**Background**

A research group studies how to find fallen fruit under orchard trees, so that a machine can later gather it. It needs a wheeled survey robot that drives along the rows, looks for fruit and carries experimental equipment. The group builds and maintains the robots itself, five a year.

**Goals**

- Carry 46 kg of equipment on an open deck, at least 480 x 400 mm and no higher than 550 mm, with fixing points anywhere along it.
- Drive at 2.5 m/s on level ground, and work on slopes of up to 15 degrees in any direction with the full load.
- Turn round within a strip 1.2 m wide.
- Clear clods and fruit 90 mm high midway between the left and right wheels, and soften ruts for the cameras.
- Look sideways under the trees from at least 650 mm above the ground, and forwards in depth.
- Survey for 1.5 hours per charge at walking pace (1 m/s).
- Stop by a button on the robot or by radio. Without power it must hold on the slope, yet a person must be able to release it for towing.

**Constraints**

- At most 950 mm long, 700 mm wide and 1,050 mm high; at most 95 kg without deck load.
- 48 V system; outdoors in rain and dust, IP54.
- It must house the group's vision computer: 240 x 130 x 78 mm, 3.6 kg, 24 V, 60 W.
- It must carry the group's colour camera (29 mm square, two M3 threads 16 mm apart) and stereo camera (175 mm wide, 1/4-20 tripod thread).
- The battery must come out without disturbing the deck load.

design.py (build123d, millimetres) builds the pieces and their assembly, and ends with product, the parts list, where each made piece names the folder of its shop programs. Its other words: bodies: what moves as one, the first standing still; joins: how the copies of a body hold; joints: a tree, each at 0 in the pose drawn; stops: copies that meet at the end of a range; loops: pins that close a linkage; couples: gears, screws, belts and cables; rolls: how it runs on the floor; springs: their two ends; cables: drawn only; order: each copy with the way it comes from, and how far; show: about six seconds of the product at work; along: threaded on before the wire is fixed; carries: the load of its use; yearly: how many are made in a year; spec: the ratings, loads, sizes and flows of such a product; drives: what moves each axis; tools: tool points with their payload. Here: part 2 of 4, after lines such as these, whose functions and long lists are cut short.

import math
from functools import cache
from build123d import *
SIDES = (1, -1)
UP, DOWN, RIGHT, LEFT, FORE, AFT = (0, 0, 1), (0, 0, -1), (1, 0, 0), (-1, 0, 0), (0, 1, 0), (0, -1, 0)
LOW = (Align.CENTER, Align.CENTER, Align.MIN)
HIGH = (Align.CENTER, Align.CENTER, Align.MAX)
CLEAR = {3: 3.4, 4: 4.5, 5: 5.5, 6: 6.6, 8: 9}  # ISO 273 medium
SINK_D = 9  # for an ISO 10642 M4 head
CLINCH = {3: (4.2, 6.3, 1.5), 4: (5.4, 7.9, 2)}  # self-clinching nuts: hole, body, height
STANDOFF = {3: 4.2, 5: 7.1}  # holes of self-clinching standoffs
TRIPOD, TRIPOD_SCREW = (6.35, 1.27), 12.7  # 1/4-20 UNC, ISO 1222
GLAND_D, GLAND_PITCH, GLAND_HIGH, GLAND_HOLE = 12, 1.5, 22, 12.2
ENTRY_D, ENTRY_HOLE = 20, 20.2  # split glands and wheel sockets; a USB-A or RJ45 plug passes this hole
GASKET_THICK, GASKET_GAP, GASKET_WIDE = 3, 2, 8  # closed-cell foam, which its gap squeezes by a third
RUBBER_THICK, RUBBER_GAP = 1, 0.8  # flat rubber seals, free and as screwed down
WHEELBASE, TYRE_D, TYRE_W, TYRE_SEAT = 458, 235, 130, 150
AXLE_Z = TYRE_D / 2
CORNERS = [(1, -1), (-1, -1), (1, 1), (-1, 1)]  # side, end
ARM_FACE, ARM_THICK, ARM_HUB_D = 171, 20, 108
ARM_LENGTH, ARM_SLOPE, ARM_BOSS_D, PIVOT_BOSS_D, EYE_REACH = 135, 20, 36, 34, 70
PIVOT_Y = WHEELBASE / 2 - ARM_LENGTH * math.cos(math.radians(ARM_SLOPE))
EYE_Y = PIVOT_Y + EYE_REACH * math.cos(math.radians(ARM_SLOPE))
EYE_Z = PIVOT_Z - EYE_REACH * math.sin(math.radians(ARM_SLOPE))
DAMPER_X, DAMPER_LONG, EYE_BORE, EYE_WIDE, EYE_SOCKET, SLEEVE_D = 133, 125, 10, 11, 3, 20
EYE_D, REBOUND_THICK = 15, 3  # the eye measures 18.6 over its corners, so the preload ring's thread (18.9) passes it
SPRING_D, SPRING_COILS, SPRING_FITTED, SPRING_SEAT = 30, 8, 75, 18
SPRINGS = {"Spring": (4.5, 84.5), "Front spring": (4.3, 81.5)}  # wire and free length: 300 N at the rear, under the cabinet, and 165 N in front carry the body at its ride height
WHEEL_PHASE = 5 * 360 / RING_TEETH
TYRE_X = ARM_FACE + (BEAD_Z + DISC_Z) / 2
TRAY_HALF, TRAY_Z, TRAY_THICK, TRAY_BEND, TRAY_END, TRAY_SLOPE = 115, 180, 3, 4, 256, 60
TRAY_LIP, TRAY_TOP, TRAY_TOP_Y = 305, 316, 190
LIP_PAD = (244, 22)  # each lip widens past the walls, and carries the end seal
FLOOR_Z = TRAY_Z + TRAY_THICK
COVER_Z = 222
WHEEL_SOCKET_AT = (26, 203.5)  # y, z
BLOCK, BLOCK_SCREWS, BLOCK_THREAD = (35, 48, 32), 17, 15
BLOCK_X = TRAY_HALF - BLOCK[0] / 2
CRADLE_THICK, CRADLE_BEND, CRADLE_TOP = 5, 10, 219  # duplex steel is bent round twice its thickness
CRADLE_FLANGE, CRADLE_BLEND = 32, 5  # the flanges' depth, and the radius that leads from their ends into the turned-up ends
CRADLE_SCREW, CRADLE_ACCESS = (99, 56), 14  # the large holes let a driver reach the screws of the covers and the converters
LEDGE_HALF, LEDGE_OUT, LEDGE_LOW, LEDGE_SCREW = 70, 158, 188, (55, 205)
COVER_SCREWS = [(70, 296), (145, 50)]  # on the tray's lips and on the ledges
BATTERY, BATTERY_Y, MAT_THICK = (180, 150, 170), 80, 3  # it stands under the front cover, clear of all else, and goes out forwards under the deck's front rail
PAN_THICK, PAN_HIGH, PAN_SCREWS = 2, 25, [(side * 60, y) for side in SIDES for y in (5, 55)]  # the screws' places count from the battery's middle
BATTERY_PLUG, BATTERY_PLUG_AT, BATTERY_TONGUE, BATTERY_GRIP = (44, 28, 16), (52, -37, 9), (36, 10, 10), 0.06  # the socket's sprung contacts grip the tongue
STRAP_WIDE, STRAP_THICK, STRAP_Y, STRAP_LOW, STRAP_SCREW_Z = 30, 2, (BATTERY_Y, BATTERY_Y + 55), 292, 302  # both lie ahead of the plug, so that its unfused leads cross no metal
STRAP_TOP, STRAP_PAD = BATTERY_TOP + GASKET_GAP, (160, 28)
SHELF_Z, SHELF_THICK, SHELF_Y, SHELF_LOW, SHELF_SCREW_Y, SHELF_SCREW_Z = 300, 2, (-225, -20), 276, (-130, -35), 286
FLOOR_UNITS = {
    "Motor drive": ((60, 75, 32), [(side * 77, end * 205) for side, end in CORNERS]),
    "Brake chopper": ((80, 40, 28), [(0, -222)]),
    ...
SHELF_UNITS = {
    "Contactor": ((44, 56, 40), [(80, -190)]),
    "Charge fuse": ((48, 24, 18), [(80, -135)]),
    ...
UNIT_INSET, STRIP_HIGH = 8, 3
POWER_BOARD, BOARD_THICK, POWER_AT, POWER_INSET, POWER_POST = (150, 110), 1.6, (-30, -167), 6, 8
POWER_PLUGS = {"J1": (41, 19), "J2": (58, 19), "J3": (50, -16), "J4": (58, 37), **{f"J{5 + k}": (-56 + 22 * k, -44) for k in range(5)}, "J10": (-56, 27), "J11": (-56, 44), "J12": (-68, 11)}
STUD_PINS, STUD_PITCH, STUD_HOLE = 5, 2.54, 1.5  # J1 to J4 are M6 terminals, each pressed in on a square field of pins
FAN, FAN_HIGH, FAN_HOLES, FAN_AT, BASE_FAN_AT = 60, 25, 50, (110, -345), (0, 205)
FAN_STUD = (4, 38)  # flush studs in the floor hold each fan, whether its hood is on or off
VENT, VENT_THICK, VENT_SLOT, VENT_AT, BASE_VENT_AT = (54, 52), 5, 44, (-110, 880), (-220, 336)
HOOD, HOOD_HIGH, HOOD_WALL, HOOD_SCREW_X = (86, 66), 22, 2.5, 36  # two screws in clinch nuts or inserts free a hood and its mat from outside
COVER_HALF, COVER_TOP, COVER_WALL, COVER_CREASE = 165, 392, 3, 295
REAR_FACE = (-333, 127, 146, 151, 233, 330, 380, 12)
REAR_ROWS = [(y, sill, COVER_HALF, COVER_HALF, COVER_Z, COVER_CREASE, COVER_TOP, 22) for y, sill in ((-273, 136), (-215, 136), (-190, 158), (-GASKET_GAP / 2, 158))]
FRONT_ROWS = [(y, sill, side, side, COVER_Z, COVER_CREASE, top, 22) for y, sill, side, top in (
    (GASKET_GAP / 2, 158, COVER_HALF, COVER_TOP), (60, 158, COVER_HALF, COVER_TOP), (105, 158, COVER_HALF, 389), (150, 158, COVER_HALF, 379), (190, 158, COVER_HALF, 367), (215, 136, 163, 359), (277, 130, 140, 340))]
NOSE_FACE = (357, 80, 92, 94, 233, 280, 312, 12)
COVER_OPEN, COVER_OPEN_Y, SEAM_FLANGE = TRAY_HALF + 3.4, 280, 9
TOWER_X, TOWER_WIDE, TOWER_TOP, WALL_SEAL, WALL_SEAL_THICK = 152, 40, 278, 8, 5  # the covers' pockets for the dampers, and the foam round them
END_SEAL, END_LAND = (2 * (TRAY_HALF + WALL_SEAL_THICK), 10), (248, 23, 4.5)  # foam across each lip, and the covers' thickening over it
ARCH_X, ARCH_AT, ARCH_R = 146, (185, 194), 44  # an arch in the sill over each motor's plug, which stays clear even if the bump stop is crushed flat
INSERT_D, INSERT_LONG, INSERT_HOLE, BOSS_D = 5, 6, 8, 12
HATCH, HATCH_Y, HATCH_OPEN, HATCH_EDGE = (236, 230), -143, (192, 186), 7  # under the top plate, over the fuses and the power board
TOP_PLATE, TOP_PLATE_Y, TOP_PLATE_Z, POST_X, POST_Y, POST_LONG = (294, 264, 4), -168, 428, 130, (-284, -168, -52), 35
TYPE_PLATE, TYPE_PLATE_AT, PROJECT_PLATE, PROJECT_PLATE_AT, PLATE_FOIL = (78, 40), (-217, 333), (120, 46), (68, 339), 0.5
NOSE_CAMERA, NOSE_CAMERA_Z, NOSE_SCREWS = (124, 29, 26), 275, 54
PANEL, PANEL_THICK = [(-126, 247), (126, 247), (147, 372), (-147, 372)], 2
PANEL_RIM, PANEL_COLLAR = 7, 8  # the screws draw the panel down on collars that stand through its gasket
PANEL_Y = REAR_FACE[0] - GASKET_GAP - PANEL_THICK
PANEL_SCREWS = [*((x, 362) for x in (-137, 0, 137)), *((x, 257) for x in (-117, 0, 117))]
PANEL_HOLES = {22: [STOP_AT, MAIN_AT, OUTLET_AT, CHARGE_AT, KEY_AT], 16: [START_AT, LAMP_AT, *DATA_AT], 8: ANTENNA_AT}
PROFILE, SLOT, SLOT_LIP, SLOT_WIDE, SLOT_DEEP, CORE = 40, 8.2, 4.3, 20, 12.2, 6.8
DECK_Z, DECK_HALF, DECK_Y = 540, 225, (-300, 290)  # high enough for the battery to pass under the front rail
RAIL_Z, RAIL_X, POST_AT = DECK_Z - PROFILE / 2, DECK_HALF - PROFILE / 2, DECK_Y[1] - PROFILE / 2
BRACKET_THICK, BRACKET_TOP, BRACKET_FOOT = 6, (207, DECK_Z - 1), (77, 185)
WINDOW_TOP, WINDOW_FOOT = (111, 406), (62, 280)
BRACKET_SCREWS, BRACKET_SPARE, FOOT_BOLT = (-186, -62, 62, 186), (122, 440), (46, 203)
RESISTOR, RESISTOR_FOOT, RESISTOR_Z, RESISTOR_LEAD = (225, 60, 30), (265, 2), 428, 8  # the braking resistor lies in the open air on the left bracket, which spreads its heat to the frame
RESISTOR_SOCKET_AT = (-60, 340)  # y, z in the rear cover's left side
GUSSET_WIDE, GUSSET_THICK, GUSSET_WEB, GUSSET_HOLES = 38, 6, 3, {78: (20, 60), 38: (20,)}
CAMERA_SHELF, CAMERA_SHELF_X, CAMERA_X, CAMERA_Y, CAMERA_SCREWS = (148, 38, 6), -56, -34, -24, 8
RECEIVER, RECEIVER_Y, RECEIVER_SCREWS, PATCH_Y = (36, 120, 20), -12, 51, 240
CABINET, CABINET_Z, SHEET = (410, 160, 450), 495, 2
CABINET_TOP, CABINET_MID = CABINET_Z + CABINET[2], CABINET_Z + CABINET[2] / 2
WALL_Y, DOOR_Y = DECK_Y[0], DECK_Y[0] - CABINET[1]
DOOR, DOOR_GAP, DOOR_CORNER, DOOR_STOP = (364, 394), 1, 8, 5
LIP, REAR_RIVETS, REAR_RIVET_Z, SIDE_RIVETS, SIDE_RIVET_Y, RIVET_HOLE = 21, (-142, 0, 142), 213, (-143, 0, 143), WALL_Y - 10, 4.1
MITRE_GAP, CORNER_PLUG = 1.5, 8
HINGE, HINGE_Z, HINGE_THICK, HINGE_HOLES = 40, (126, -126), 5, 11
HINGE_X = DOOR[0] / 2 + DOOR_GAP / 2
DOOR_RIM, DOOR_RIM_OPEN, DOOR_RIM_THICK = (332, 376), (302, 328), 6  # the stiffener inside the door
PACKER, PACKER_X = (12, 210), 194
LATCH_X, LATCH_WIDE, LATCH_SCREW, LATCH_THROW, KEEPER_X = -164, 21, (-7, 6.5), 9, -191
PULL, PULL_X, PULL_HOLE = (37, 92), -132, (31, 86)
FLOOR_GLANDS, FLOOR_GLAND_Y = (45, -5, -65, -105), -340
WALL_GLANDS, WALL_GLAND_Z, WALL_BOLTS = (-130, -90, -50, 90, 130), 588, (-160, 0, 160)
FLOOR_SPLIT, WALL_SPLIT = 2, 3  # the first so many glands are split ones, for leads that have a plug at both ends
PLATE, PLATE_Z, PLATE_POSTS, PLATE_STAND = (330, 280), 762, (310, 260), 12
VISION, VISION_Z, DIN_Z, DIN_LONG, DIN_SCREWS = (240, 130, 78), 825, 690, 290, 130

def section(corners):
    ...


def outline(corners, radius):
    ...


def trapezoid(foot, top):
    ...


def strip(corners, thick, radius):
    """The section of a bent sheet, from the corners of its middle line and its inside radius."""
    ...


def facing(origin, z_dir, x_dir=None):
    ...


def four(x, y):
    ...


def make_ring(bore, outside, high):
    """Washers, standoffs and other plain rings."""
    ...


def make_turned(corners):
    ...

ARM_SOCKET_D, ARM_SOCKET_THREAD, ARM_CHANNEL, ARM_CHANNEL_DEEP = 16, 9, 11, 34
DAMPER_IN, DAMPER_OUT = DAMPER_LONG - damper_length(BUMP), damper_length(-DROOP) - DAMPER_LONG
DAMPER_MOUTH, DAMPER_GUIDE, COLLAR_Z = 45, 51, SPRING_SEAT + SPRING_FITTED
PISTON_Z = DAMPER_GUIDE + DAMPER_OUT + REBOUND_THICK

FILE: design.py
def make_damper_rod():
    with BuildPart() as rod:
        revolve(section([(0, 0), (10, 0), (10, SPRING_SEAT - 4), (SPRING_D + 2, SPRING_SEAT - 4, 1), (SPRING_D + 2, SPRING_SEAT), (20, SPRING_SEAT), (20, SPRING_SEAT + 3), (8, SPRING_SEAT + 3),
                         (8, PISTON_Z), (15, PISTON_Z), (15, PISTON_Z + 8), (0, PISTON_Z + 8)]))
        with Locations(facing((0, 0, 0), RIGHT)):
            Cylinder(EYE_D / 2, EYE_WIDE)
            Hole(EYE_BORE / 2, EYE_WIDE)
    return rod.part


def make_bump_stop():
    with BuildPart() as stop:
        revolve(section([(8, SPRING_SEAT + 3), (18, SPRING_SEAT + 3), (16, DAMPER_MOUTH - DAMPER_IN), (8, DAMPER_MOUTH - DAMPER_IN)]))
    return stop.part


def make_rebound_stop():
    return make_ring(8, 14, REBOUND_THICK)


def make_spring(name):
    wire = SPRINGS[name][0]
    return make_ring(SPRING_D - 2 * wire, SPRING_D, SPRING_FITTED)


# Vents; z = 0 is the outside of the wall, and a hood's mouth opens toward -y

CABINET_INLET, BASE_INLET = facing((*FAN_AT, CABINET_Z), DOWN, LEFT), facing((*BASE_FAN_AT, TRAY_Z), DOWN, LEFT)
CABINET_OUTLET, BASE_OUTLET = facing((VENT_AT[0], WALL_Y, VENT_AT[1]), FORE, LEFT), facing((-COVER_HALF, *BASE_VENT_AT), LEFT, AFT)
FAN_STUDS, HOOD_SCREWS = [Pos(*spot) for spot in four(FAN_HOLES / 2, FAN_HOLES / 2)], [Pos(side * HOOD_SCREW_X, 0) for side in SIDES]
STUD_HOLES, NUT_HOLES = (FAN_STUDS, FAN_STUD[0]), (HOOD_SCREWS, CLINCH[4][0])


def vent_openings(*holes):
    """Five slots, and holes given as places and diameter."""
    with BuildSketch() as openings:
        with GridLocations(0, 8, 1, 5):
            SlotOverall(VENT_SLOT, 5)
        for places, d in holes:
            with Locations(*places):
                Circle(d / 2)
    return openings.sketch


def make_vent_hood():
    """Two ribs hold the mat against the wall; the air turns a right angle over it, so no spray meets it straight. Two collars stand through the gasket."""
    seat, roof = VENT_THICK - GASKET_GAP, HOOD_HIGH - HOOD_WALL
    with BuildPart() as hood:
        add(flat_piece(HOOD, HOOD_HIGH, 6))
        chamfer(hood.edges().group_by(Axis.Z)[-1], 1.5)
        Box(*VENT, roof, align=LOW, mode=Mode.SUBTRACT)
        with Locations((0, 0, seat)):
            Box(VENT[0], HOOD[1], roof - seat, align=(Align.CENTER, Align.MAX, Align.MIN), mode=Mode.SUBTRACT)
            with GridLocations(VENT[0] / 2, 0, 2, 1):
                Box(1.5, VENT[1], roof - seat, align=LOW)
        with Locations(*HOOD_SCREWS):
            Cylinder(PANEL_COLLAR / 2, GASKET_GAP, align=HIGH)
        with Locations(*(Pos(0, 0, HOOD_HIGH) * place for place in HOOD_SCREWS)):
            CounterBoreHole(CLEAR[4] / 2, 4.25, roof)
    return hood.part


def make_hood_gasket():
    with BuildPart() as gasket:
        with BuildSketch():
            RectangleRounded(*HOOD, 6)
            RectangleRounded(*VENT, 1, mode=Mode.SUBTRACT)
            with Locations(*HOOD_SCREWS):
                Circle(PANEL_COLLAR / 2, mode=Mode.SUBTRACT)
        extrude(amount=GASKET_THICK)
    return gasket.part


def make_vent_filter():
    return flat_piece(VENT, VENT_THICK)


def make_fan():
    with BuildPart() as fan:
        add(flat_piece((FAN, FAN), FAN_HIGH, 4))
        Hole(FAN / 2 - 2)
        Cylinder(12, FAN_HIGH - 2, align=LOW)
        with Locations((0, 0, 12)), PolarLocations(20, 7):
            Box(18, 12, 1.5, rotation=(35, 0, 0))
        with Locations(*FAN_STUDS):
            Hole(4.3 / 2)
    return fan.part


def make_fan_stud():
    d, length = FAN_STUD
    return make_turned([(0, 0), (d, 0), (d, length, d / 10), (0, length)])


def make_fan_guard():
    with BuildPart() as guard:
        with BuildSketch():
            RectangleRounded(FAN, FAN, 4)
            add(vent_openings((FAN_STUDS, CLEAR[4])), mode=Mode.SUBTRACT)
        extrude(amount=SHEET)
    return guard.part


# Chassis

TRAY_RISE = (COVER_Z - TRAY_THICK - TRAY_Z) / math.tan(math.radians(TRAY_SLOPE))
WALL_END = TRAY_END + TRAY_RISE
BLOCK_HOLES = [(side * BLOCK_X, end * PIVOT_Y + way * BLOCK_SCREWS) for side, end in CORNERS for way in SIDES]


def unit_holes(size, x=0, y=0):
    """A cased unit has two M4 threads in its base, across its corners."""
    return [(x + way * (size[0] / 2 - UNIT_INSET), y + way * (size[1] / 2 - UNIT_INSET)) for way in SIDES]


FLOOR_HOLES = [hole for size, spots in FLOOR_UNITS.values() for spot in spots for hole in unit_holes(size, *spot)]
CRADLE_HOLES = {CLEAR[6]: four(*CRADLE_SCREW), CRADLE_ACCESS: four(*COVER_SCREWS[1]) + [(x, y) for x, y in FLOOR_HOLES if abs(y) < BRACKET_FOOT[0]]}
PAN_HOLES = [(x, BATTERY_Y + y) for x, y in PAN_SCREWS]


@cache
def make_tray():
    """The screws through its floor and walls are set with thread sealant"""
    t, floor = TRAY_THICK, TRAY_Z + TRAY_THICK / 2
    wall, flat_x = TRAY_HALF - t / 2, TRAY_HALF - t - TRAY_BEND
    flat_y = TRAY_END - (TRAY_BEND + t / 2) * math.tan(math.radians(TRAY_SLOPE / 2))
    end = [(TRAY_END, floor), (WALL_END, COVER_Z - t / 2), (TRAY_LIP, COVER_Z - t / 2)]
    side = [(flat_y, TRAY_Z - 1), (flat_y, FLOOR_Z + TRAY_BEND + 2), (TRAY_END + 5, FLOOR_Z + TRAY_BEND + 2), (WALL_END, COVER_Z - t), (WALL_END, 240), (TRAY_TOP_Y, TRAY_TOP)]
    with BuildPart() as tray:
        extrude(Plane.XZ * strip([(-wall, TRAY_TOP), (-wall, floor), (wall, floor), (wall, TRAY_TOP)], t, TRAY_BEND), TRAY_LIP, both=True)
        with BuildSketch(Plane.YZ):
            Polygon(*side, *((-y, z) for y, z in reversed(side)))
        extrude(amount=TRAY_HALF + 1, both=True, mode=Mode.INTERSECT)
        extrude(Plane.YZ * strip([*((-y, z) for y, z in reversed(end)), *end], t, TRAY_BEND), flat_x, both=True)
        with Locations(*(Pos(0, way * (TRAY_END + TRAY_RISE / 2), (TRAY_Z + COVER_Z) / 2) * Rot(way * TRAY_SLOPE, 0, 0) for way in SIDES)):
            Box(2 * (TRAY_HALF - t) - 0.6, math.dist(*end[:2]) - 2 * (TRAY_BEND + 1), t)
        with BuildSketch(Plane.XY.offset(COVER_Z)):
            with GridLocations(0, 2 * TRAY_LIP - LIP_PAD[1], 1, 2):
                RectangleRounded(*LIP_PAD, 2)
        extrude(amount=-t)
        for spots, d in ((BLOCK_HOLES + four(*CRADLE_SCREW), CLEAR[6]), (FLOOR_HOLES + PAN_HOLES + four(*COVER_SCREWS[0]), CLEAR[4])):
            with Locations(*spots):
                Hole(d / 2, TRAY_TOP)
        for (y, z), d in (((EYE_Y, EYE_Z + DAMPER_LONG), EYE_BORE + 0.2), (WHEEL_SOCKET_AT, ENTRY_HOLE), (LEDGE_SCREW, CLEAR[4])):
            with Locations(*(facing((0, way * y, z), RIGHT) for way in SIDES)):
                Hole(d / 2, TRAY_HALF + 1)
        with Locations(*(facing((0, y, z), RIGHT) for ys, z in ((SHELF_SCREW_Y, SHELF_SCREW_Z), (STRAP_Y, STRAP_SCREW_Z)) for y in ys)):
            Hole(CLEAR[4] / 2, TRAY_HALF + 1)
        extrude(Plane(BASE_INLET) * vent_openings(STUD_HOLES, NUT_HOLES), -t, mode=Mode.SUBTRACT)
    return tray.part


def make_corner_seal(side=1):
    """A bead of sealant inside a corner of the tray; it closes the seam and the reliefs of both bends, and is struck off level with the lip round the wall's end"""
    bead, low, high, top = 10, TRAY_Z + TRAY_THICK / 2, COVER_Z - TRAY_THICK / 2, WALL_END
    with BuildPart() as seal:
        with BuildSketch(Plane.YZ.offset(side * (TRAY_HALF - TRAY_THICK))):
            Polygon((TRAY_END - bead, low), (TRAY_END, low), (top, high), (COVER_OPEN_Y, high), (COVER_OPEN_Y, COVER_Z), (top - bead, COVER_Z), (TRAY_END - bead / 2, low + bead), (TRAY_END - bead, low + bead))
        extrude(amount=-side * bead)
        with Locations((side * (TRAY_HALF - 1), TRAY_LIP - LIP_PAD[1], COVER_Z)):
            Box(2 * (WALL_SEAL_THICK + 1), bead, TRAY_THICK, align=(Align.CENTER, Align.MAX, Align.MAX))
        add(make_tray(), mode=Mode.SUBTRACT)
    return seal.part


def make_mirrored_corner_seal():
    return make_corner_seal(-1)


def make_wall_seal():
    """Foam between the tray's wall and the covers; it follows their sill, arches over both dampers, and presses into both end seals."""
    arch = (TOWER_WIDE - 4, TOWER_TOP - 2 - COVER_Z)
    with BuildPart() as seal:
        with BuildSketch():
            Rectangle(2 * WALL_END + 1, WALL_SEAL, align=LOW[1:])
            with GridLocations(2 * EYE_Y, 0, 2, 1):
                Rectangle(arch[0] + 2 * WALL_SEAL, arch[1] + WALL_SEAL, align=LOW[1:])
                Rectangle(*arch, align=LOW[1:], mode=Mode.SUBTRACT)
        extrude(amount=WALL_SEAL_THICK)
    return seal.part


def make_end_seal():
    """Foam between a lip of the tray and the cover, from one wall seal to the other"""
    return flat_piece(END_SEAL, GASKET_THICK, 0.5)


def make_cradle():
    """A channel under the tray, with its ends turned up for the side brackets."""
    t, low = CRADLE_THICK, TRAY_Z - CRADLE_FLANGE
    x, y, z = DECK_HALF - t / 2, BRACKET_FOOT[0] - t / 2, TRAY_Z - t / 2
    flat_x, flat_y = DECK_HALF - t - CRADLE_BEND, BRACKET_FOOT[0] - t - CRADLE_BEND
    with BuildPart() as cradle:
        extrude(Plane.XZ * strip([(-x, CRADLE_TOP), (-x, z), (x, z), (x, CRADLE_TOP)], t, CRADLE_BEND), flat_y - CRADLE_BLEND, both=True)
        extrude(Plane.YZ * strip([(-y, low), (-y, z), (y, z), (y, low)], t, CRADLE_BEND), flat_x - CRADLE_BLEND, both=True)
        with BuildSketch(Plane.XY.offset(TRAY_Z)):
            Rectangle(2 * flat_x, 2 * flat_y)
            with Locations(*four(flat_x, flat_y)):
                Circle(CRADLE_BLEND, mode=Mode.SUBTRACT)
        extrude(amount=-t)
        for d, spots in CRADLE_HOLES.items():
            with Locations(*spots):
                Hole(d / 2, CRADLE_TOP)
        with Locations(*(facing((0, way * FOOT_BOLT[0], FOOT_BOLT[1]), RIGHT) for way in SIDES)):
            Hole(CLEAR[8] / 2, DECK_HALF + 1)
    return cradle.part


def make_cover_ledge():
    x, z = TRAY_HALF + SHEET / 2, COVER_Z - SHEET / 2
    with BuildPart() as ledge:
        extrude(Plane.XZ * strip([(x, LEDGE_LOW), (x, z), (LEDGE_OUT, z)], SHEET, SHEET), LEDGE_HALF, both=True)
        with Locations(*((COVER_SCREWS[1][0], way * COVER_SCREWS[1][1], z) for way in SIDES)):
            Hole(CLEAR[4] / 2, SHEET)
        for (y, high), d in ((LEDGE_SCREW, CLEAR[4]), (WHEEL_SOCKET_AT, ENTRY_HOLE)):
            with Locations(*(facing((x, way * y, high), RIGHT) for way in SIDES)):
                Hole(d / 2, SHEET)
    return ledge.part


def make_battery_strap():
    """It spans the tray from wall to wall."""
    t = STRAP_THICK
    x, z = TRAY_HALF - TRAY_THICK - t / 2, STRAP_TOP + t / 2
    with BuildPart() as strap:
        extrude(Plane.XZ * strip([(-x, STRAP_LOW), (-x, z), (x, z), (x, STRAP_LOW)], t, t), STRAP_WIDE / 2, both=True)
        with Locations(facing((0, 0, STRAP_SCREW_Z), RIGHT)):
            Hole(CLINCH[4][0] / 2, TRAY_HALF)
    return strap.part


def make_battery_pan():
    t = PAN_THICK
    x, y = (size / 2 + 1 + t / 2 for size in BATTERY[:2])
    with BuildPart() as pan:
        for plane, half, across in ((Plane.XZ, x, y), (Plane.YZ, y, x)):
            extrude(plane * strip([(-half, PAN_HIGH), (-half, t / 2), (half, t / 2), (half, PAN_HIGH)], t, t), across - 1.5 * t, both=True)
        with Locations(*PAN_SCREWS):
            Hole(CLEAR[4] / 2, t)
    return pan.part


def flat_piece(size, thick, radius=2):
    with BuildPart() as piece:
        with BuildSketch():
            RectangleRounded(*size, radius)
        extrude(amount=thick)
    return piece.part


def make_battery_mat():
    """The heads of the pan's screws lie in its holes."""
    with BuildPart() as mat:
        add(flat_piece([size - PAN_THICK for size in BATTERY[:2]], MAT_THICK, 5))
        with Locations(*PAN_SCREWS):
            Hole(5)
    return mat.part


def make_strap_pad():
    return flat_piece(STRAP_PAD, GASKET_THICK)


SHELF_HOLES = [hole for size, spots in SHELF_UNITS.values() for spot in spots for hole in unit_holes(size, *spot)]
POWER_HOLES = four(POWER_BOARD[0] / 2 - POWER_INSET, POWER_BOARD[1] / 2 - POWER_INSET)


def make_shelf():
    t = SHELF_THICK
    x, z = TRAY_HALF - TRAY_THICK - t / 2, SHELF_Z - t / 2
    with BuildPart() as shelf:
        extrude(Plane.XZ.offset(-SHELF_Y[0]) * strip([(-x, SHELF_LOW), (-x, z), (x, z), (x, SHELF_LOW)], t, t), SHELF_Y[1] - SHELF_Y[0], dir=FORE)
        for spots, d in ((SHELF_HOLES, CLEAR[4]), ([(POWER_AT[0] + a, POWER_AT[1] + b) for a, b in POWER_HOLES], STANDOFF[3])):
            with Locations(*spots):
                Hole(d / 2, SHELF_Z + 1)
        with Locations(*(facing((0, y, SHELF_SCREW_Z), RIGHT) for y in SHELF_SCREW_Y)):
            Hole(CLINCH[4][0] / 2, TRAY_HALF)
    return shelf.part


def make_power_board():
    with BuildPart() as board:
        with BuildSketch():
            RectangleRounded(*POWER_BOARD, 3)
            with Locations(*POWER_HOLES):
                Circle(1.6, mode=Mode.SUBTRACT)
            with Locations(*(POWER_PLUGS[f"J{n}"] for n in range(1, 5))), GridLocations(STUD_PITCH, STUD_PITCH, STUD_PINS, STUD_PINS):
                Circle(STUD_HOLE / 2, mode=Mode.SUBTRACT)
        extrude(amount=BOARD_THICK)
    return board.part


BATTERY_SOCKET = Pos(*BATTERY_PLUG_AT[:2], BATTERY[2] + BATTERY_PLUG_AT[2])
AHEAD = (Align.CENTER, Align.MIN, Align.CENTER)


def make_battery():
    """It has a grip in each side, and its socket on the lid."""
    with BuildPart() as battery:
        Box(*BATTERY, align=LOW)
        chamfer(battery.edges(), 3)
        with Locations((0, 0, BATTERY[2] - 22)), GridLocations(BATTERY[0], 0, 2, 1):
            Box(30, 76, 24, mode=Mode.SUBTRACT)
        with Locations(BATTERY_SOCKET):
            Box(BATTERY_PLUG[0], 2 * BATTERY_TONGUE[1], 2 * BATTERY_PLUG_AT[2], align=AHEAD)
            Box(BATTERY_TONGUE[0] - BATTERY_GRIP, BATTERY_TONGUE[1], BATTERY_TONGUE[2] - BATTERY_GRIP, align=AHEAD, mode=Mode.SUBTRACT)
    return battery.part


def make_battery_plug():
    with BuildPart() as plug:
        Box(*BATTERY_PLUG, align=(Align.CENTER, Align.MAX, Align.CENTER))
        chamfer(plug.edges().filter_by(Axis.Y), 2)
        Box(*BATTERY_TONGUE, align=AHEAD)
    return plug.part


@cache
def make_cased_unit(size, finned=False):
    with BuildPart() as unit:
        Box(*size, align=LOW)
        chamfer(unit.edges().filter_by(Axis.Z), 2)
        with Locations((0, 0, size[2])):
            Box(size[0] - 8, 10, STRIP_HIGH, align=LOW)
            if finned:
                with GridLocations(8, size[1] / 2 + 8, int(size[0] / 8) - 1, 2):
                    Box(4, size[1] / 2 - 8, 10, mode=Mode.SUBTRACT)
        with Locations(*unit_holes(size)):
            Hole(4 / 2, 9)
    return unit.part


# Covers

def cover_outline(row, inset):
    y, sill, crease, roof, low, mid, top, radius = row
    half = [(sill - inset, low + inset), (crease - inset, mid), (roof - inset, top - inset)]
    radii = [max(r - inset, 2) for r in (6, 40, radius)]
    return outline([*half, *((-x, z) for x, z in reversed(half))], radii + radii[::-1])


def cover_section(row, inset):
    return (Plane.XZ.offset(-row[0]) * cover_outline(row, inset)).face().outer_wire()


def cover_end(face, row, inset):
    """The rows that round an end of the cover off, from its flat face to the full section."""
    start = face[0] + math.copysign(inset, row[0] - face[0])
    turns = [math.radians(a) for a in range(0, 91, 15)]
    return [(start + (row[0] - start) * (0.25 * t / turns[-1] + 0.75 * (1 - math.cos(t))), *(a + (b - a) * math.sin(t) for a, b in zip(face[1:], row[1:]))) for t in turns]


def cover_body(runs, inset):
    lofts = [Solid.make_loft([cover_section(row, inset) for row in run], ruled=len(run) == 2) for run in runs]
    return lofts[0].fuse(*lofts[1:])


def rear_body(inset):
    return cover_body([cover_end(REAR_FACE, REAR_ROWS[0], inset), *zip(REAR_ROWS, REAR_ROWS[1:])], inset)


def front_body(inset):
    return cover_body([FRONT_ROWS[:2], FRONT_ROWS[1:5], FRONT_ROWS[4:6], FRONT_ROWS[5:], cover_end(NOSE_FACE, FRONT_ROWS[-1], inset)], inset)

def cover_shell(body, end):
    """A cover with its open underside, a flange at the seam, a closed pocket for each damper, an arch over each plug, a rebate for the end seal, and the bosses that stand on the tray's lip and on the ledges."""
    spots = [(side * x, end * y, COVER_Z) for x, y in COVER_SCREWS for side in SIDES]
    arches, seal_y = [facing((side * ARCH_X, end * ARCH_AT[0], ARCH_AT[1]), (side, 0, 0), DOWN) for side in SIDES], end * (WALL_END + END_SEAL[1] / 2)
    with BuildPart() as hollow:
        add(body(COVER_WALL))
        with Locations((0, end * EYE_Y, TOWER_TOP + COVER_WALL)):
            Box(2 * COVER_HALF, TOWER_WIDE + 2 * COVER_WALL - 0.5, TOWER_TOP, align=HIGH, mode=Mode.SUBTRACT)
        with Locations(*(arch * Pos(0, 0, -COVER_WALL) for arch in arches)):
            Cylinder(ARCH_R + COVER_WALL, COVER_HALF, align=LOW, mode=Mode.SUBTRACT)
    with BuildPart() as shell:
        add(body(0))
        add(hollow.part, mode=Mode.SUBTRACT)
        with Locations(*arches):
            Cylinder(ARCH_R, COVER_HALF, align=LOW, mode=Mode.SUBTRACT)
        with Locations((0, seal_y - end * GASKET_GAP, COVER_Z + COVER_WALL / 2)):
            Box(*END_LAND, align=LOW)
        with Locations((0, seal_y, COVER_Z + GASKET_GAP)):
            Box(END_SEAL[0] + 1, END_SEAL[1] + 1, COVER_WALL, align=HIGH, mode=Mode.SUBTRACT)
        with BuildSketch(Plane.XZ.offset(-end * GASKET_GAP / 2)):
            add(cover_outline(FRONT_ROWS[0], COVER_WALL / 2))
            add(cover_outline(FRONT_ROWS[0], SEAM_FLANGE), mode=Mode.SUBTRACT)
        extrude(amount=-end * COVER_WALL)
        with Locations((0, 0, COVER_Z)):
            Box(2 * COVER_OPEN, 2 * COVER_OPEN_Y, 20, mode=Mode.SUBTRACT)
        with Locations((0, end * EYE_Y, TOWER_TOP)):
            Box(2 * TOWER_X, TOWER_WIDE, TOWER_TOP, align=HIGH, mode=Mode.SUBTRACT)
        with Locations((0, end * EYE_Y, COVER_CREASE)):
            Box(2 * COVER_OPEN, 2 * TOWER_WIDE, COVER_CREASE, align=HIGH, mode=Mode.SUBTRACT)
        with Locations(*spots):
            Cylinder(BOSS_D / 2, 12, align=LOW)
            Hole(INSERT_D / 2, 10)
    return shell.part


HATCH_SCREWS = [(a * (HATCH[0] / 2 - HATCH_EDGE), b * (HATCH[1] / 2 - HATCH_EDGE)) for a in (-1, 0, 1) for b in (-1, 0, 1) if a or b]
HATCH_PLACE = Pos(0, HATCH_Y, COVER_TOP - SHEET)
POSTS = [(side * POST_X, y) for side in SIDES for y in POST_Y]
RESISTOR_SOCKET = facing((-COVER_HALF, *RESISTOR_SOCKET_AT), LEFT, AFT)


def panel_opening():
    with BuildSketch() as opening:
        Polygon(*PANEL)
        offset(amount=-PANEL_RIM)
        fillet(vertices(), 4)
    return opening.sketch


def make_rear_cover():
    with BuildPart() as cover:
        add(cover_shell(rear_body, -1))
        face = Plane.XZ.offset(-REAR_FACE[0])
        extrude(face * panel_opening(), COVER_WALL + 1, both=True, mode=Mode.SUBTRACT)
        with Locations(*(face.location * Pos(x, z) for x, z in PANEL_SCREWS)):
            Cylinder(BOSS_D / 2 + 1, INSERT_HOLE + 1, align=HIGH)
            Cylinder(PANEL_COLLAR / 2, GASKET_GAP, align=LOW)
            Hole(INSERT_D / 2, INSERT_HOLE - GASKET_GAP)
        extrude(Plane(BASE_OUTLET) * vent_openings(), COVER_WALL + 1, both=True, mode=Mode.SUBTRACT)
        with Locations(*(BASE_OUTLET * place * Pos(0, 0, -1) for place in HOOD_SCREWS)):
            Cylinder(BOSS_D / 2, INSERT_HOLE + 1, align=HIGH)
            Hole(INSERT_D / 2, INSERT_HOLE - 1)
        with Locations(RESISTOR_SOCKET):
            Hole((ARM_SOCKET_D + 0.4) / 2, COVER_WALL + 1)
        ledge = Plane(HATCH_PLACE).offset(-GASKET_GAP)
        with BuildSketch(ledge):  # the hatch lies flush in a well
            RectangleRounded(*(size + 1 + 2 * COVER_WALL for size in HATCH), HATCH_EDGE + COVER_WALL)
        extrude(amount=COVER_WALL, both=True)
        with BuildSketch(ledge):
            RectangleRounded(*(size + 1 for size in HATCH), HATCH_EDGE + 0.5)
        extrude(amount=2 * COVER_WALL, mode=Mode.SUBTRACT)
        with BuildSketch(ledge):
            RectangleRounded(*HATCH_OPEN, 6)
        extrude(amount=-COVER_WALL, mode=Mode.SUBTRACT)
        for places, d in (([HATCH_PLACE * Pos(*spot) for spot in HATCH_SCREWS], BOSS_D), ([Pos(x, y, TOP_PLATE_Z - POST_LONG) for x, y in POSTS], BOSS_D + 3)):
            with Locations(*places):
                Cylinder(d / 2, INSERT_HOLE + 2, align=HIGH)
                Hole(INSERT_D / 2, INSERT_HOLE)
    return cover.part


def make_hatch():
    with BuildPart() as hatch:
        add(flat_piece(HATCH, SHEET, HATCH_EDGE))
        with Locations(*HATCH_SCREWS):
            Hole(CLEAR[4] / 2)
    return hatch.part


def make_hatch_gasket():
    with BuildPart() as gasket:
        with BuildSketch():
            RectangleRounded(*(size + 2 * GASKET_WIDE for size in HATCH_OPEN), 6 + GASKET_WIDE)
            RectangleRounded(*HATCH_OPEN, 6, mode=Mode.SUBTRACT)
        extrude(amount=GASKET_THICK)
    return gasket.part


def make_seam_seal():
    """Foam between the flanges of the two covers; its ends meet the wall seals"""
    with BuildPart() as seal:
        with BuildSketch():
            add(cover_outline(FRONT_ROWS[0], SEAM_FLANGE - GASKET_WIDE))
            add(cover_outline(FRONT_ROWS[0], SEAM_FLANGE), mode=Mode.SUBTRACT)
            with Locations((0, COVER_Z)):
                Rectangle(2 * (TRAY_HALF + WALL_SEAL_THICK - 1), 4 * SEAM_FLANGE, mode=Mode.SUBTRACT)
        extrude(amount=GASKET_THICK)
    return seal.part


def nose_window():  # for the depth camera and its screws
    with BuildSketch() as window:
        SlotOverall(2 * NOSE_SCREWS - 16, 20)
        with GridLocations(2 * NOSE_SCREWS, 0, 2, 1):
            Circle(CLEAR[4] / 2)
    return window.sketch


def make_front_cover():
    with BuildPart() as cover:
        add(cover_shell(front_body, 1))
        extrude(Plane.XZ.offset(-NOSE_FACE[0]) * Pos(0, NOSE_CAMERA_Z) * nose_window(), COVER_WALL + 1, both=True, mode=Mode.SUBTRACT)
    return cover.part


def make_nose_gasket():
    with BuildPart() as gasket:
        with BuildSketch():
            SlotOverall(*NOSE_CAMERA[:2])
            add(nose_window(), mode=Mode.SUBTRACT)
        extrude(amount=RUBBER_THICK)
    return gasket.part


def make_nose_camera():
    """z = 0 is the face that bears on its gasket."""
    with BuildPart() as camera:
        with BuildSketch():
            SlotOverall(*NOSE_CAMERA[:2])
        extrude(amount=-NOSE_CAMERA[2])
        with BuildSketch():
            SlotOverall(2 * NOSE_SCREWS - 17, 19)
            with GridLocations(28, 0, 3, 1):
                Circle(5, mode=Mode.SUBTRACT)
        extrude(amount=COVER_WALL)
        with GridLocations(2 * NOSE_SCREWS, 0, 2, 1):
            Hole(4 / 2, 9)
    return camera.part


POST_THREAD = 10


def make_post():
    """A male-female spacer."""
    with BuildPart() as post:
        revolve(section([(0, -INSERT_LONG), (4, -INSERT_LONG, 0.4), (4, 0), (BOSS_D, 0), (BOSS_D, POST_LONG), (4, POST_LONG), (4, POST_LONG - POST_THREAD), (0, POST_LONG - POST_THREAD)]))
        with Locations((0, 0, POST_THREAD)), GridLocations(0, BOSS_D, 1, 2):
            Box(BOSS_D, BOSS_D - 10, 8, mode=Mode.SUBTRACT)
    return post.part


def make_top_plate():
    with BuildPart() as plate:
        add(flat_piece(TOP_PLATE[:2], TOP_PLATE[2], 16))
        with Locations(*((x, y - TOP_PLATE_Y, TOP_PLATE[2]) for x, y in POSTS)):
            CounterSinkHole(CLEAR[4] / 2, SINK_D / 2, counter_sink_angle=90)
    return plate.part


def make_type_plate():
    return flat_piece(TYPE_PLATE, PLATE_FOIL)


def make_project_plate():
    return flat_piece(PROJECT_PLATE, PLATE_FOIL)


# Rear panel; z = 0 of each fitting is the underside of its bezel, which bears on a flat seal

def make_rear_panel():
    with BuildPart() as panel:
        with BuildSketch():
            add(outline(PANEL, 8))
            for d, spots in ((CLEAR[4], PANEL_SCREWS), *((d + 0.3, spots) for d, spots in PANEL_HOLES.items())):
                with Locations(*spots):
                    Circle(d / 2, mode=Mode.SUBTRACT)
        extrude(amount=-PANEL_THICK)
    return panel.part


def make_panel_gasket():
    """A foam frame with an ear round each screw's collar."""
    with BuildPart() as gasket:
        with BuildSketch():
            add(outline(PANEL, 8))
            add(panel_opening(), mode=Mode.SUBTRACT)
            with Locations(*PANEL_SCREWS):
                Circle(BOSS_D / 2 + 2)
                Circle(PANEL_COLLAR / 2, mode=Mode.SUBTRACT)
        extrude(amount=GASKET_THICK)
    return gasket.part


FITTING_DEEP = 30


def make_fitting(thread, head):
    with BuildPart() as fitting:
        revolve(section([(0, -FITTING_DEEP), (thread - 2, -FITTING_DEEP), (thread - 2, -12), (thread, -12), (thread, 0), *head]))
    return fitting.part


def make_start_button():
    with BuildPart() as button:
        add(make_fitting(16, [(0, 0)]))
        Box(19, 21, 9, align=LOW)
        chamfer(button.edges().group_by(Axis.Z)[-1], 1)
    return button.part


def make_key():
    with BuildPart() as key:
        with BuildSketch(Plane.XZ):
            with Locations((0, 14)):
                Rectangle(7, 8)
            with Locations((0, 26)):
                RectangleRounded(22, 18, 7)
                Circle(4, mode=Mode.SUBTRACT)
        extrude(amount=1, both=True)
    return key.part


ANTENNA_OUT = 37


def make_antenna():
    with BuildPart() as antenna:
        revolve(section([(0, -12), (8, -12), (8, 0), (13, 0), (13, 14), (11, 16), (11, ANTENNA_OUT), (0, ANTENNA_OUT)]))
        with Locations((0, 0, ANTENNA_OUT)):
            Sphere(6.5)
        with Locations(facing((0, 0, ANTENNA_OUT), RIGHT)):
            Cone(5.5, 3, 180, align=LOW)
    return antenna.part


SOCKET_HIGH, OUTLET_HIGH, DATA_PLUG_LONG, POWER_PLUG_LONG = 8, 12, 28, 52


def make_small_socket():
    return make_fitting(16, [(25, 0), (25, SOCKET_HIGH, 1), (12, SOCKET_HIGH), (12, -1), (0, -1)])


def make_plug(thread, d, length):
    with BuildPart() as plug:
        revolve(section([(0, -7), (thread, -7), (thread, 0), (d, 0), (d, 0.3 * length, 0.8), (d - 3, 0.3 * length), (d - 3, 0.75 * length), (d / 2, length), (0, length)]))
    return plug.part


def make_hanging_plug(wide, thick, long):
    """The cable enters at z = 0."""
    with BuildPart() as plug:
        Box(thick, wide, long, align=HIGH)
        chamfer(plug.edges().filter_by(Axis.X).group_by(Axis.Z)[-1], wide / 4)
        with Locations((0, 0, -long)):
            Box(thick - 3, wide - 3, long / 2, mode=Mode.SUBTRACT)
    return plug.part


# Side brackets and frame

def make_side_bracket():
    with BuildPart() as bracket:
        with BuildSketch():
            add(outline(trapezoid(BRACKET_FOOT, BRACKET_TOP), 4))
            add(outline(trapezoid(WINDOW_FOOT, WINDOW_TOP), 12), mode=Mode.SUBTRACT)
            with Locations(*((y, RAIL_Z) for y in BRACKET_SCREWS), *((way * BRACKET_SPARE[0], BRACKET_SPARE[1]) for way in SIDES)):
                Circle(CLEAR[6] / 2, mode=Mode.SUBTRACT)
            with Locations(*((way * FOOT_BOLT[0], FOOT_BOLT[1]) for way in SIDES)):
                Circle(CLEAR[8] / 2, mode=Mode.SUBTRACT)
        extrude(amount=BRACKET_THICK)
    return bracket.part


RESISTOR_BOLTS = [Pos(way * BRACKET_SPARE[0], BRACKET_SPARE[1] - RESISTOR_Z) for way in SIDES]


def make_brake_resistor():
    """Wire potted in a ribbed aluminium case; z = 0 lies on the bracket, in thermal paste, and the lead leaves along -x"""
    with BuildPart() as resistor:
        Box(*RESISTOR, align=LOW)
        with Locations((0, 0, RESISTOR[2])), GridLocations(0, 8, 1, 7):
            Box(RESISTOR[0], 4, 6, mode=Mode.SUBTRACT)
        add(flat_piece((RESISTOR_FOOT[0], RESISTOR[1]), RESISTOR_FOOT[1], 4))
        with Locations(*RESISTOR_BOLTS):
            Hole(CLEAR[6] / 2)
    return resistor.part


@cache
def profile_section():
    face = PROFILE / 2
    half = [(face + 1, SLOT / 2), (face - SLOT_LIP, SLOT / 2), (face - SLOT_LIP, SLOT_WIDE / 2), (face - SLOT_LIP - 3, SLOT_WIDE / 2), (face - SLOT_DEEP, SLOT_WIDE / 2 - SLOT_DEEP + SLOT_LIP + 3)]
    with BuildSketch() as sketch:
        RectangleRounded(PROFILE, PROFILE, 4)
        with PolarLocations(0, 4):
            Polygon(*((x, -y) for x, y in half), *reversed(half), mode=Mode.SUBTRACT)
        with GridLocations(PROFILE - 10, PROFILE - 10, 2, 2):
            RectangleRounded(6, 6, 2, mode=Mode.SUBTRACT)
        Circle(CORE / 2, mode=Mode.SUBTRACT)
    return sketch.sketch


SIDE_RAIL, CROSS_RAIL, UPRIGHT, TOP_BAR_THREAD = DECK_Y[1] - DECK_Y[0], 2 * (DECK_HALF - PROFILE), CABINET_TOP - PROFILE - DECK_Z, 22


def rail(length):
    with BuildPart() as piece:
        extrude(profile_section(), length)
    return piece.part


def make_side_rail():
    return rail(SIDE_RAIL)


def make_cross_rail():
    return rail(CROSS_RAIL)


def make_upright():
    return rail(UPRIGHT)


def make_top_bar():
    with BuildPart() as bar:
        add(rail(SIDE_RAIL))
        Hole(8 / 2, TOP_BAR_THREAD)
    return bar.part


def make_slot_nut():
    """z = 0 is the profile's face, and x runs along the slot."""
    half = [(3.9, -1.5), (3.9, -SLOT_LIP), (6.8, -SLOT_LIP), (6.8, -8), (4.5, -10.5)]
    with BuildPart() as nut:
        with BuildSketch(Plane.YZ):
            Polygon(*half, *((-y, z) for y, z in reversed(half)))
        extrude(amount=10, both=True)
        Hole(6 / 2)
    return nut.part


def make_gusset(leg, webs=2):
    """A die-cast corner bracket; its legs run along y and z, and with one web it is open towards +x."""
    with BuildPart() as gusset:
        with BuildSketch(Plane.YZ):
            Polygon((0, 0), (leg, 0), (leg, GUSSET_THICK), (GUSSET_THICK, leg), (0, leg))
        extrude(amount=GUSSET_WIDE / 2, both=True)
        with Locations((GUSSET_WEB - GUSSET_WIDE / 2, GUSSET_THICK, GUSSET_THICK)):
            Box(GUSSET_WIDE - webs * GUSSET_WEB, leg, leg, align=Align.MIN, mode=Mode.SUBTRACT)
        with Locations(*gusset_bolts(leg)):
            Hole(CLEAR[6] / 2, GUSSET_THICK)
    return gusset.part


def gusset_bolts(leg):
    return [facing((0, 0, d), FORE, UP) for d in GUSSET_HOLES[leg]] + [facing((0, d, 0), UP, FORE) for d in GUSSET_HOLES[leg]]


CAMERA_HOLES = [(CAMERA_X + way * CAMERA_SCREWS, CAMERA_Y) for way in SIDES]


def make_camera_shelf():
    """The origin lies on the corner of the gusset that carries it."""
    with BuildPart() as shelf:
        with BuildSketch():
            with Locations((CAMERA_SHELF_X, -CAMERA_SHELF[1] / 2 - 2)):
                RectangleRounded(*CAMERA_SHELF[:2], 4)
            for spots, d in ((CAMERA_HOLES, CLEAR[3]), ([(0, -GUSSET_HOLES[38][0])], 6)):
                with Locations(*spots):
                    Circle(d / 2, mode=Mode.SUBTRACT)
        extrude(amount=CAMERA_SHELF[2])
    return shelf.part


LENS_AXIS, CAMERA_LONG = 20.5, 44


def make_camera():
    """A 29 mm C-mount camera on its foot; it looks along x. Its cover lies a little below the end frames and the sole."""
    with BuildPart() as camera:
        Box(30, 24, 6, align=LOW)
        with Locations((0, 0, LENS_AXIS)):
            Box(CAMERA_LONG, 29, 29)
        with Locations((0, 0, 11)):
            Box(CAMERA_LONG - 10, 30, 25, align=LOW, mode=Mode.SUBTRACT)
            Box(CAMERA_LONG - 10, 28, 23.5, align=LOW)
        with Locations(facing((CAMERA_LONG / 2, 0, LENS_AXIS), RIGHT)):
            Cylinder(14, 14, align=LOW)
        with Locations(facing((CAMERA_LONG / 2 + 14, 0, LENS_AXIS), RIGHT)):
            Hole(25.4 / 2, 5)
        with GridLocations(2 * CAMERA_SCREWS, 0, 2, 1):
            Hole(3 / 2, 8)
    return camera.part


def make_lens():
    return make_turned([(0, -4), (25.4, -4), (25.4, 0), (30, 0), (30, 6), (38, 8), (38, 20), (36, 20), (36, 23), (38, 23), (38, 40), (36, 40), (36, 52), (44, 58), (44, 88), (40, 88), (36, 78), (0, 78)])


STEREO = (175, 33, 30)


def make_stereo_camera():
    """It looks along y; the origin is its tripod thread."""
    with BuildPart() as camera:
        with BuildSketch(Plane.XZ):
            with Locations((0, STEREO[2] / 2)):
                SlotOverall(STEREO[0], STEREO[2])
        extrude(amount=STEREO[1] / 2, both=True)
        with Locations(*(facing((side * 60, STEREO[1] / 2, STEREO[2] / 2), FORE) for side in SIDES)):
            Hole(9, 3)
        Hole(TRIPOD[0] / 2, 9)
    return camera.part


def make_receiver():
    """z = 0 lies under the top bar."""
    with BuildPart() as receiver:
        Box(*RECEIVER[:2], GUSSET_THICK, align=HIGH)
        Box(RECEIVER[0], 2 * RECEIVER_SCREWS - 16, RECEIVER[2], align=HIGH)
        with GridLocations(0, 2 * RECEIVER_SCREWS, 1, 2):
            Hole(CLEAR[6] / 2)
    return receiver.part


# Cabinet; the origin of its wrap, back and seal is the robot's

def on_door(x, z, out=0):
    return facing((x, DOOR_Y - out, CABINET_MID + z), AFT, RIGHT)


def hinge_holes(way):
    return [(HINGE_X + way * HINGE_HOLES, z + step * HINGE_HOLES) for z in HINGE_Z for step in SIDES]


LATCH_HOLES = [(LATCH_X + LATCH_SCREW[0], z + way * LATCH_SCREW[1]) for z in HINGE_Z for way in SIDES]
KEEPER_HOLES = [(KEEPER_X, z) for x, z in LATCH_HOLES]
REAR_RIVET_HOLES = [(x, way * REAR_RIVET_Z) for way in SIDES for x in REAR_RIVETS]
SIDE_RIVET_PLACES = [facing((side * CABINET[0] / 2, SIDE_RIVET_Y, CABINET_MID + z), (side, 0, 0)) for side in SIDES for z in SIDE_RIVETS]
FLOOR_ENTRIES = [facing((x, FLOOR_GLAND_Y, CABINET_Z), DOWN, RIGHT) for x in FLOOR_GLANDS]
WALL_ENTRIES = [facing((x, WALL_Y, WALL_GLAND_Z), FORE, RIGHT) for x in WALL_GLANDS]
SPLIT_GLANDS, BOX_GLANDS = FLOOR_ENTRIES[:FLOOR_SPLIT] + WALL_ENTRIES[:WALL_SPLIT], FLOOR_ENTRIES[FLOOR_SPLIT:] + WALL_ENTRIES[WALL_SPLIT:]
PLATE_SCREWS = four(PLATE_POSTS[0] / 2, PLATE_POSTS[1] / 2)


@cache
def make_cabinet_wrap():
    x, y = (CABINET[0] - SHEET) / 2, DOOR_Y + SHEET / 2
    with BuildPart() as wrap:
        extrude(Plane.XY.offset(CABINET_Z) * strip([(-x, WALL_Y), (-x, y), (x, y), (x, WALL_Y)], SHEET, SHEET), CABINET[2], dir=UP)
        with BuildSketch(Plane(on_door(0, 0))):
            RectangleRounded(DOOR[0] + 2 * DOOR_GAP, DOOR[1] + 2 * DOOR_GAP, DOOR_CORNER + DOOR_GAP)
            for spots, d in ((REAR_RIVET_HOLES, RIVET_HOLE), (hinge_holes(1), CLINCH[4][0]), (KEEPER_HOLES, CLINCH[3][0])):
                with Locations(*spots):
                    Circle(d / 2)
        extrude(amount=-SHEET, mode=Mode.SUBTRACT)
        with Locations(*SIDE_RIVET_PLACES):
            Hole(RIVET_HOLE / 2, SHEET)
    return wrap.part


@cache
def make_cabinet_back():
    """Front wall, roof and floor; each has a flange at both sides, mitred at the corners, on which the wrap laps."""
    t = SHEET
    inside, flat = CABINET[0] / 2 - t, CABINET[0] / 2 - 3 * t
    rear, wall, high = DOOR_Y + 1.5 * t, WALL_Y - t / 2, (CABINET[2] - t) / 2
    half = [(wall, high), (rear, high), (rear, CABINET[2] / 2 - LIP)]
    with BuildPart() as back:
        extrude(Plane.YZ * Pos(0, CABINET_MID) * strip([*((y, -z) for y, z in reversed(half)), *half], t, t), flat, both=True)
        x = inside - t / 2
        extrude(Plane.XY.offset(CABINET_MID) * strip([(-x, WALL_Y - LIP), (-x, wall), (x, wall), (x, WALL_Y - LIP)], t, t), CABINET[2] / 2 - 3 * t, both=True)
        for way in SIDES:
            roof, edge = CABINET_MID + way * high, CABINET_MID + way * (CABINET[2] / 2 - LIP)
            extrude(Plane.XZ.offset(3 * t - WALL_Y) * strip([(-x, edge), (-x, roof), (x, roof), (x, edge)], t, t), CABINET[1] - 7 * t, dir=AFT)
            with Locations(Pos(0, WALL_Y - 2 * t, CABINET_MID + way * (CABINET[2] / 2 - 2 * t)) * Rot(way * 45, 0, 0)):
                Box(CABINET[0], 2 * LIP, MITRE_GAP, align=(Align.CENTER, Align.MAX, Align.CENTER), mode=Mode.SUBTRACT)
        with Locations(*SIDE_RIVET_PLACES, *(on_door(*spot) for spot in REAR_RIVET_HOLES)):
            Hole(RIVET_HOLE / 2, 3 * t)
        with BuildSketch(Plane.XZ.offset(-WALL_Y)):
            for spots, d in (([(x, RAIL_Z) for x in WALL_BOLTS], CLEAR[6]), ([(0, CABINET_TOP - PROFILE / 2)], CLEAR[8]), ([(x, PLATE_Z + z) for x, z in PLATE_SCREWS], STANDOFF[5])):
                with Locations(*spots):
                    Circle(d / 2)
        extrude(amount=t, mode=Mode.SUBTRACT)
        for places, d in ((SPLIT_GLANDS, ENTRY_HOLE), (BOX_GLANDS, GLAND_HOLE)):
            with Locations(*places):
                Hole(d / 2, t)
        extrude(Plane(CABINET_INLET) * vent_openings(STUD_HOLES, NUT_HOLES), -t, mode=Mode.SUBTRACT)
        extrude(Plane(CABINET_OUTLET) * vent_openings(NUT_HOLES), -t, mode=Mode.SUBTRACT)
    return back.part


DOOR_LIGHT = (DOOR[0] - 2 * DOOR_STOP, DOOR[1] - 2 * DOOR_STOP)


def make_stop_frame():
    with BuildPart() as frame:
        with BuildSketch():
            RectangleRounded(CABINET[0] - 10, CABINET[2] - 10, 2)
            RectangleRounded(*DOOR_LIGHT, 4, mode=Mode.SUBTRACT)
            for spots, d in ((REAR_RIVET_HOLES, RIVET_HOLE), (hinge_holes(1) + KEEPER_HOLES, CLEAR[5])):
                with Locations(*spots):
                    Circle(d / 2, mode=Mode.SUBTRACT)
        extrude(amount=SHEET)
    return frame.part


def make_cabinet_seal():
    """A bead of sealant in the groove between the wrap and the roof or floor; it plugs the reliefs at all four corners"""
    wide, deep, bead = CABINET[0] - 2 * SHEET, CABINET[1] - SHEET, 1.5 * SHEET
    with BuildPart() as seal:
        with Locations((0, WALL_Y, CABINET_TOP)):
            Box(wide, deep, SHEET, align=(Align.CENTER, Align.MAX, Align.MAX))
            Box(wide - 2 * bead, deep - bead, SHEET, align=(Align.CENTER, Align.MAX, Align.MAX), mode=Mode.SUBTRACT)
        with Locations((0, WALL_Y - deep / 2, CABINET_TOP)), GridLocations(wide - CORNER_PLUG, deep - CORNER_PLUG, 2, 2):
            Box(CORNER_PLUG, CORNER_PLUG, CORNER_PLUG, align=HIGH)
        add([make_cabinet_back(), make_cabinet_wrap(), on_door(0, 0, -3 * SHEET) * make_stop_frame()], mode=Mode.SUBTRACT)
    return seal.part


def make_door_gasket():
    """Soft closed-cell EPDM, which the door squeezes by a third at 15 kPa: 110 N all round, and half of it at the latches."""
    with BuildPart() as gasket:
        with BuildSketch():
            RectangleRounded(DOOR_LIGHT[0] + 20, DOOR_LIGHT[1] + 20, 12)
            RectangleRounded(*DOOR_LIGHT, 4, mode=Mode.SUBTRACT)
        extrude(amount=GASKET_THICK)
    return gasket.part


def make_packing_strip():
    """It is bonded between the stop frame's side and the wrap, so that the frame can't give way under the gasket"""
    return flat_piece(PACKER, SHEET)


def pull_opening():
    with BuildSketch() as opening:
        RectangleRounded(PULL_HOLE[0] + 0.4, PULL_HOLE[1] + 0.4, 1)
    return opening.sketch


def make_door():
    with BuildPart() as door:
        with BuildSketch():
            RectangleRounded(*DOOR, DOOR_CORNER)
            with Locations((PULL_X, 0)):
                add(pull_opening(), mode=Mode.SUBTRACT)
            for spots, d in ((hinge_holes(-1), CLINCH[4][0]), (LATCH_HOLES, CLINCH[3][0])):
                with Locations(*spots):
                    Circle(d / 2, mode=Mode.SUBTRACT)
        extrude(amount=-SHEET)
    return door.part


def make_door_stiffener():
    """Bonded to the door's inside, it keeps the top and bottom edges down on the gasket"""
    with BuildPart() as stiffener:
        with BuildSketch():
            RectangleRounded(*DOOR_RIM, DOOR_CORNER)
            RectangleRounded(*DOOR_RIM_OPEN, 2 * DOOR_CORNER, mode=Mode.SUBTRACT)
        extrude(amount=DOOR_RIM_THICK)
    return stiffener.part


def make_pull_gasket():
    with BuildPart() as gasket:
        with BuildSketch():
            RectangleRounded(*PULL, 3)
            add(pull_opening(), mode=Mode.SUBTRACT)
        extrude(amount=RUBBER_THICK)
    return gasket.part


def make_hinge_leaf(way):
    """The fixed leaf (1) carries the pin and the outer knuckles, the door's leaf (-1) the middle one."""
    pin = facing((0, 0, HINGE_THICK), FORE)
    with BuildPart() as leaf:
        with Locations((way * (HINGE / 4 + 0.1), 0)):
            Box(HINGE / 2 - 0.2, HINGE, HINGE_THICK, align=LOW)
        with Locations(pin):
            Cylinder(4.7, HINGE, mode=Mode.SUBTRACT)
        for middle, wide in ([(15, 10), (-15, 10)] if way > 0 else [(0, 19.6)]):
            with Locations(pin * Pos(0, 0, middle)):
                Cylinder(4.5, wide)
            with Locations((way * 3.5, middle, 0)):
                Box(5, wide, HINGE_THICK, align=LOW)
        with Locations(pin):
            Cylinder(2 if way > 0 else 2.05, HINGE, mode=Mode.ADD if way > 0 else Mode.SUBTRACT)
        with Locations(*((way * HINGE_HOLES, step * HINGE_HOLES, HINGE_THICK) for step in SIDES)):
            CounterSinkHole(CLEAR[4] / 2, SINK_D / 2, counter_sink_angle=90)
    return leaf.part


LATCH_FOOT, LATCH_HIGH = 2, 10


def latch_cover(length, screws_x):
    with BuildPart() as cover:
        Box(length, LATCH_WIDE, LATCH_HIGH, align=LOW)
        fillet(cover.edges().filter_by(Axis.X).group_by(Axis.Z)[-1], 3)
        with Locations(*((screws_x, way * LATCH_SCREW[1], LATCH_HIGH) for way in SIDES)):
            CounterBoreHole(CLEAR[3] / 2, 3, LATCH_HIGH - LATCH_FOOT)
    return cover.part


def make_latch_case():
    with BuildPart() as case:
        add(latch_cover(36, LATCH_SCREW[0]))
        with Locations((0, 0, 5.5)):
            Box(36, 5.2, 5.2, mode=Mode.SUBTRACT)
        with Locations((LATCH_THROW / 2, 0, 9)):
            Box(LATCH_THROW + 4, 3.2, 4, mode=Mode.SUBTRACT)
    return case.part


def make_latch_bolt():
    """A square bolt with a thumb grip; its lug runs in the case's slot, and the ramp on its outer face draws the door in by 1.5."""
    with BuildPart() as bolt:
        with BuildSketch(Plane.XZ):
            Polygon((-30, 3), (38, 3), (42, 6), (42, 9), (36, 8), (-25, 8), (-30, 6.5))
        extrude(amount=2.5, both=True)
        with Locations((0, 0, 8)):
            Box(4, 3, 4)
        with Locations((29, 0, 6)):
            Box(14, 11, 7)
    return bolt.part


def make_latch_keeper():
    with BuildPart() as keeper:
        add(latch_cover(10, 0))
        with Locations((1.5, 0, 5.5)):
            Box(10, 5.6, 5.3, mode=Mode.SUBTRACT)
    return keeper.part


def make_door_pull():
    grip = -SHEET - RUBBER_GAP
    with BuildPart() as pull:
        add(flat_piece(PULL, 2, 3))
        with BuildSketch():
            RectangleRounded(*PULL_HOLE, 1)
        extrude(amount=-20)
        with BuildSketch(Plane.XZ):
            Polygon(*((way * (PULL_HOLE[0] / 2 + out), z) for way, out, z in ((1, 0.7, grip), (-1, 0.7, grip), (-1, -0.1, grip - 6), (1, -0.1, grip - 6))))
        extrude(amount=12, both=True)
        with BuildSketch(Plane.XY.offset(2)):
            RectangleRounded(PULL_HOLE[0] - 4, PULL_HOLE[1] - 4, 2)
        extrude(amount=-20, mode=Mode.SUBTRACT)
    return pull.part


VISION_HOLES = unit_holes(VISION, 0, VISION_Z - PLATE_Z)
DIN_HOLES = [(side * DIN_SCREWS, DIN_Z - PLATE_Z) for side in SIDES]


def make_mounting_plate():
    with BuildPart() as plate:
        add(flat_piece(PLATE, SHEET, 4))
        for spots, d in ((PLATE_SCREWS, CLEAR[5]), (VISION_HOLES, CLEAR[4]), (DIN_HOLES, CLINCH[4][0])):
            with Locations(*spots):
                Hole(d / 2)
    return plate.part


def make_din_rail():
    """EN 60715, 35 x 7.5."""
    half = [(13.5, 0), (13.5, 6.5), (17.5, 6.5), (17.5, 7.5), (12.5, 7.5), (12.5, 1)]
    with BuildPart() as din:
        with BuildSketch(Plane.YZ):
            Polygon(*half, *((-y, z) for y, z in reversed(half)))
        extrude(amount=DIN_LONG / 2, both=True)
        with GridLocations(2 * DIN_SCREWS, 0, 2, 1):
            Hole(CLEAR[4] / 2)
    return din.part


DIN_HIGH = 86


def make_din_unit(wide, deep):
    """A module that clips on the rail's flanges."""
    half = [(17.6, 7.5), (17.6, 6.45), (16.9, 6.45), (17.6, 3), (DIN_HIGH / 2, 3), (DIN_HIGH / 2, deep - 14), (23, deep - 14), (23, deep)]
    with BuildPart() as unit:
        with BuildSketch(Plane.YZ):
            Polygon(*half, *((-y, z) for y, z in reversed(half)))
        extrude(amount=wide / 2, both=True)
    return unit.part


# Where the copies stand

def at_each(frames, places):
    return [frame * place for frame in frames for place in places]


def lifted(places, z, over=False):
    return [Pos(0, 0, z) * place * Rot(180 * over, 0, 0) for place in places]


def on_floor(spots, z, way=UP):
    return [facing((x, y, z), way, RIGHT) for x, y in spots]


def on_sides(x, y, z, way=1):
    return on_walls(x, (-y, y), z, way)


def on_walls(x, ys, z, way=1):
    return [facing((side * x, y, z), (way * side, 0, 0), FORE) for y in ys for side in SIDES]


def on_panel(spots, out=0):
    return [facing((x, PANEL_Y - out, z), AFT, RIGHT) for x, z in spots]


def on_seals(spots, out=0):
    return on_panel(spots, RUBBER_GAP + out)


def behind(places, depth):
    return [place * Pos(0, 0, -depth) * Rot(180, 0, 0) for place in places]


def raised(places, high):
    return [place * Pos(0, 0, high) for place in places]


HUBS = [facing((side * ARM_FACE, end * WHEELBASE / 2, AXLE_Z), (side, 0, 0), Vector(0, -end, 0).rotate(Axis.X, -end * ARM_SLOPE)) for side, end in CORNERS]
HANDS = [-side * end for side, end in CORNERS]
WHEELS = [hub * Rot(0, 0, WHEEL_PHASE) for hub in HUBS]
TYRES = [facing((side * TYRE_X, end * WHEELBASE / 2, AXLE_Z), LEFT, DOWN) * Rot(0, 0, -7) for side, end in CORNERS]
DAMPERS = [Pos(side * DAMPER_X, end * EYE_Y, EYE_Z) for side, end in CORNERS]
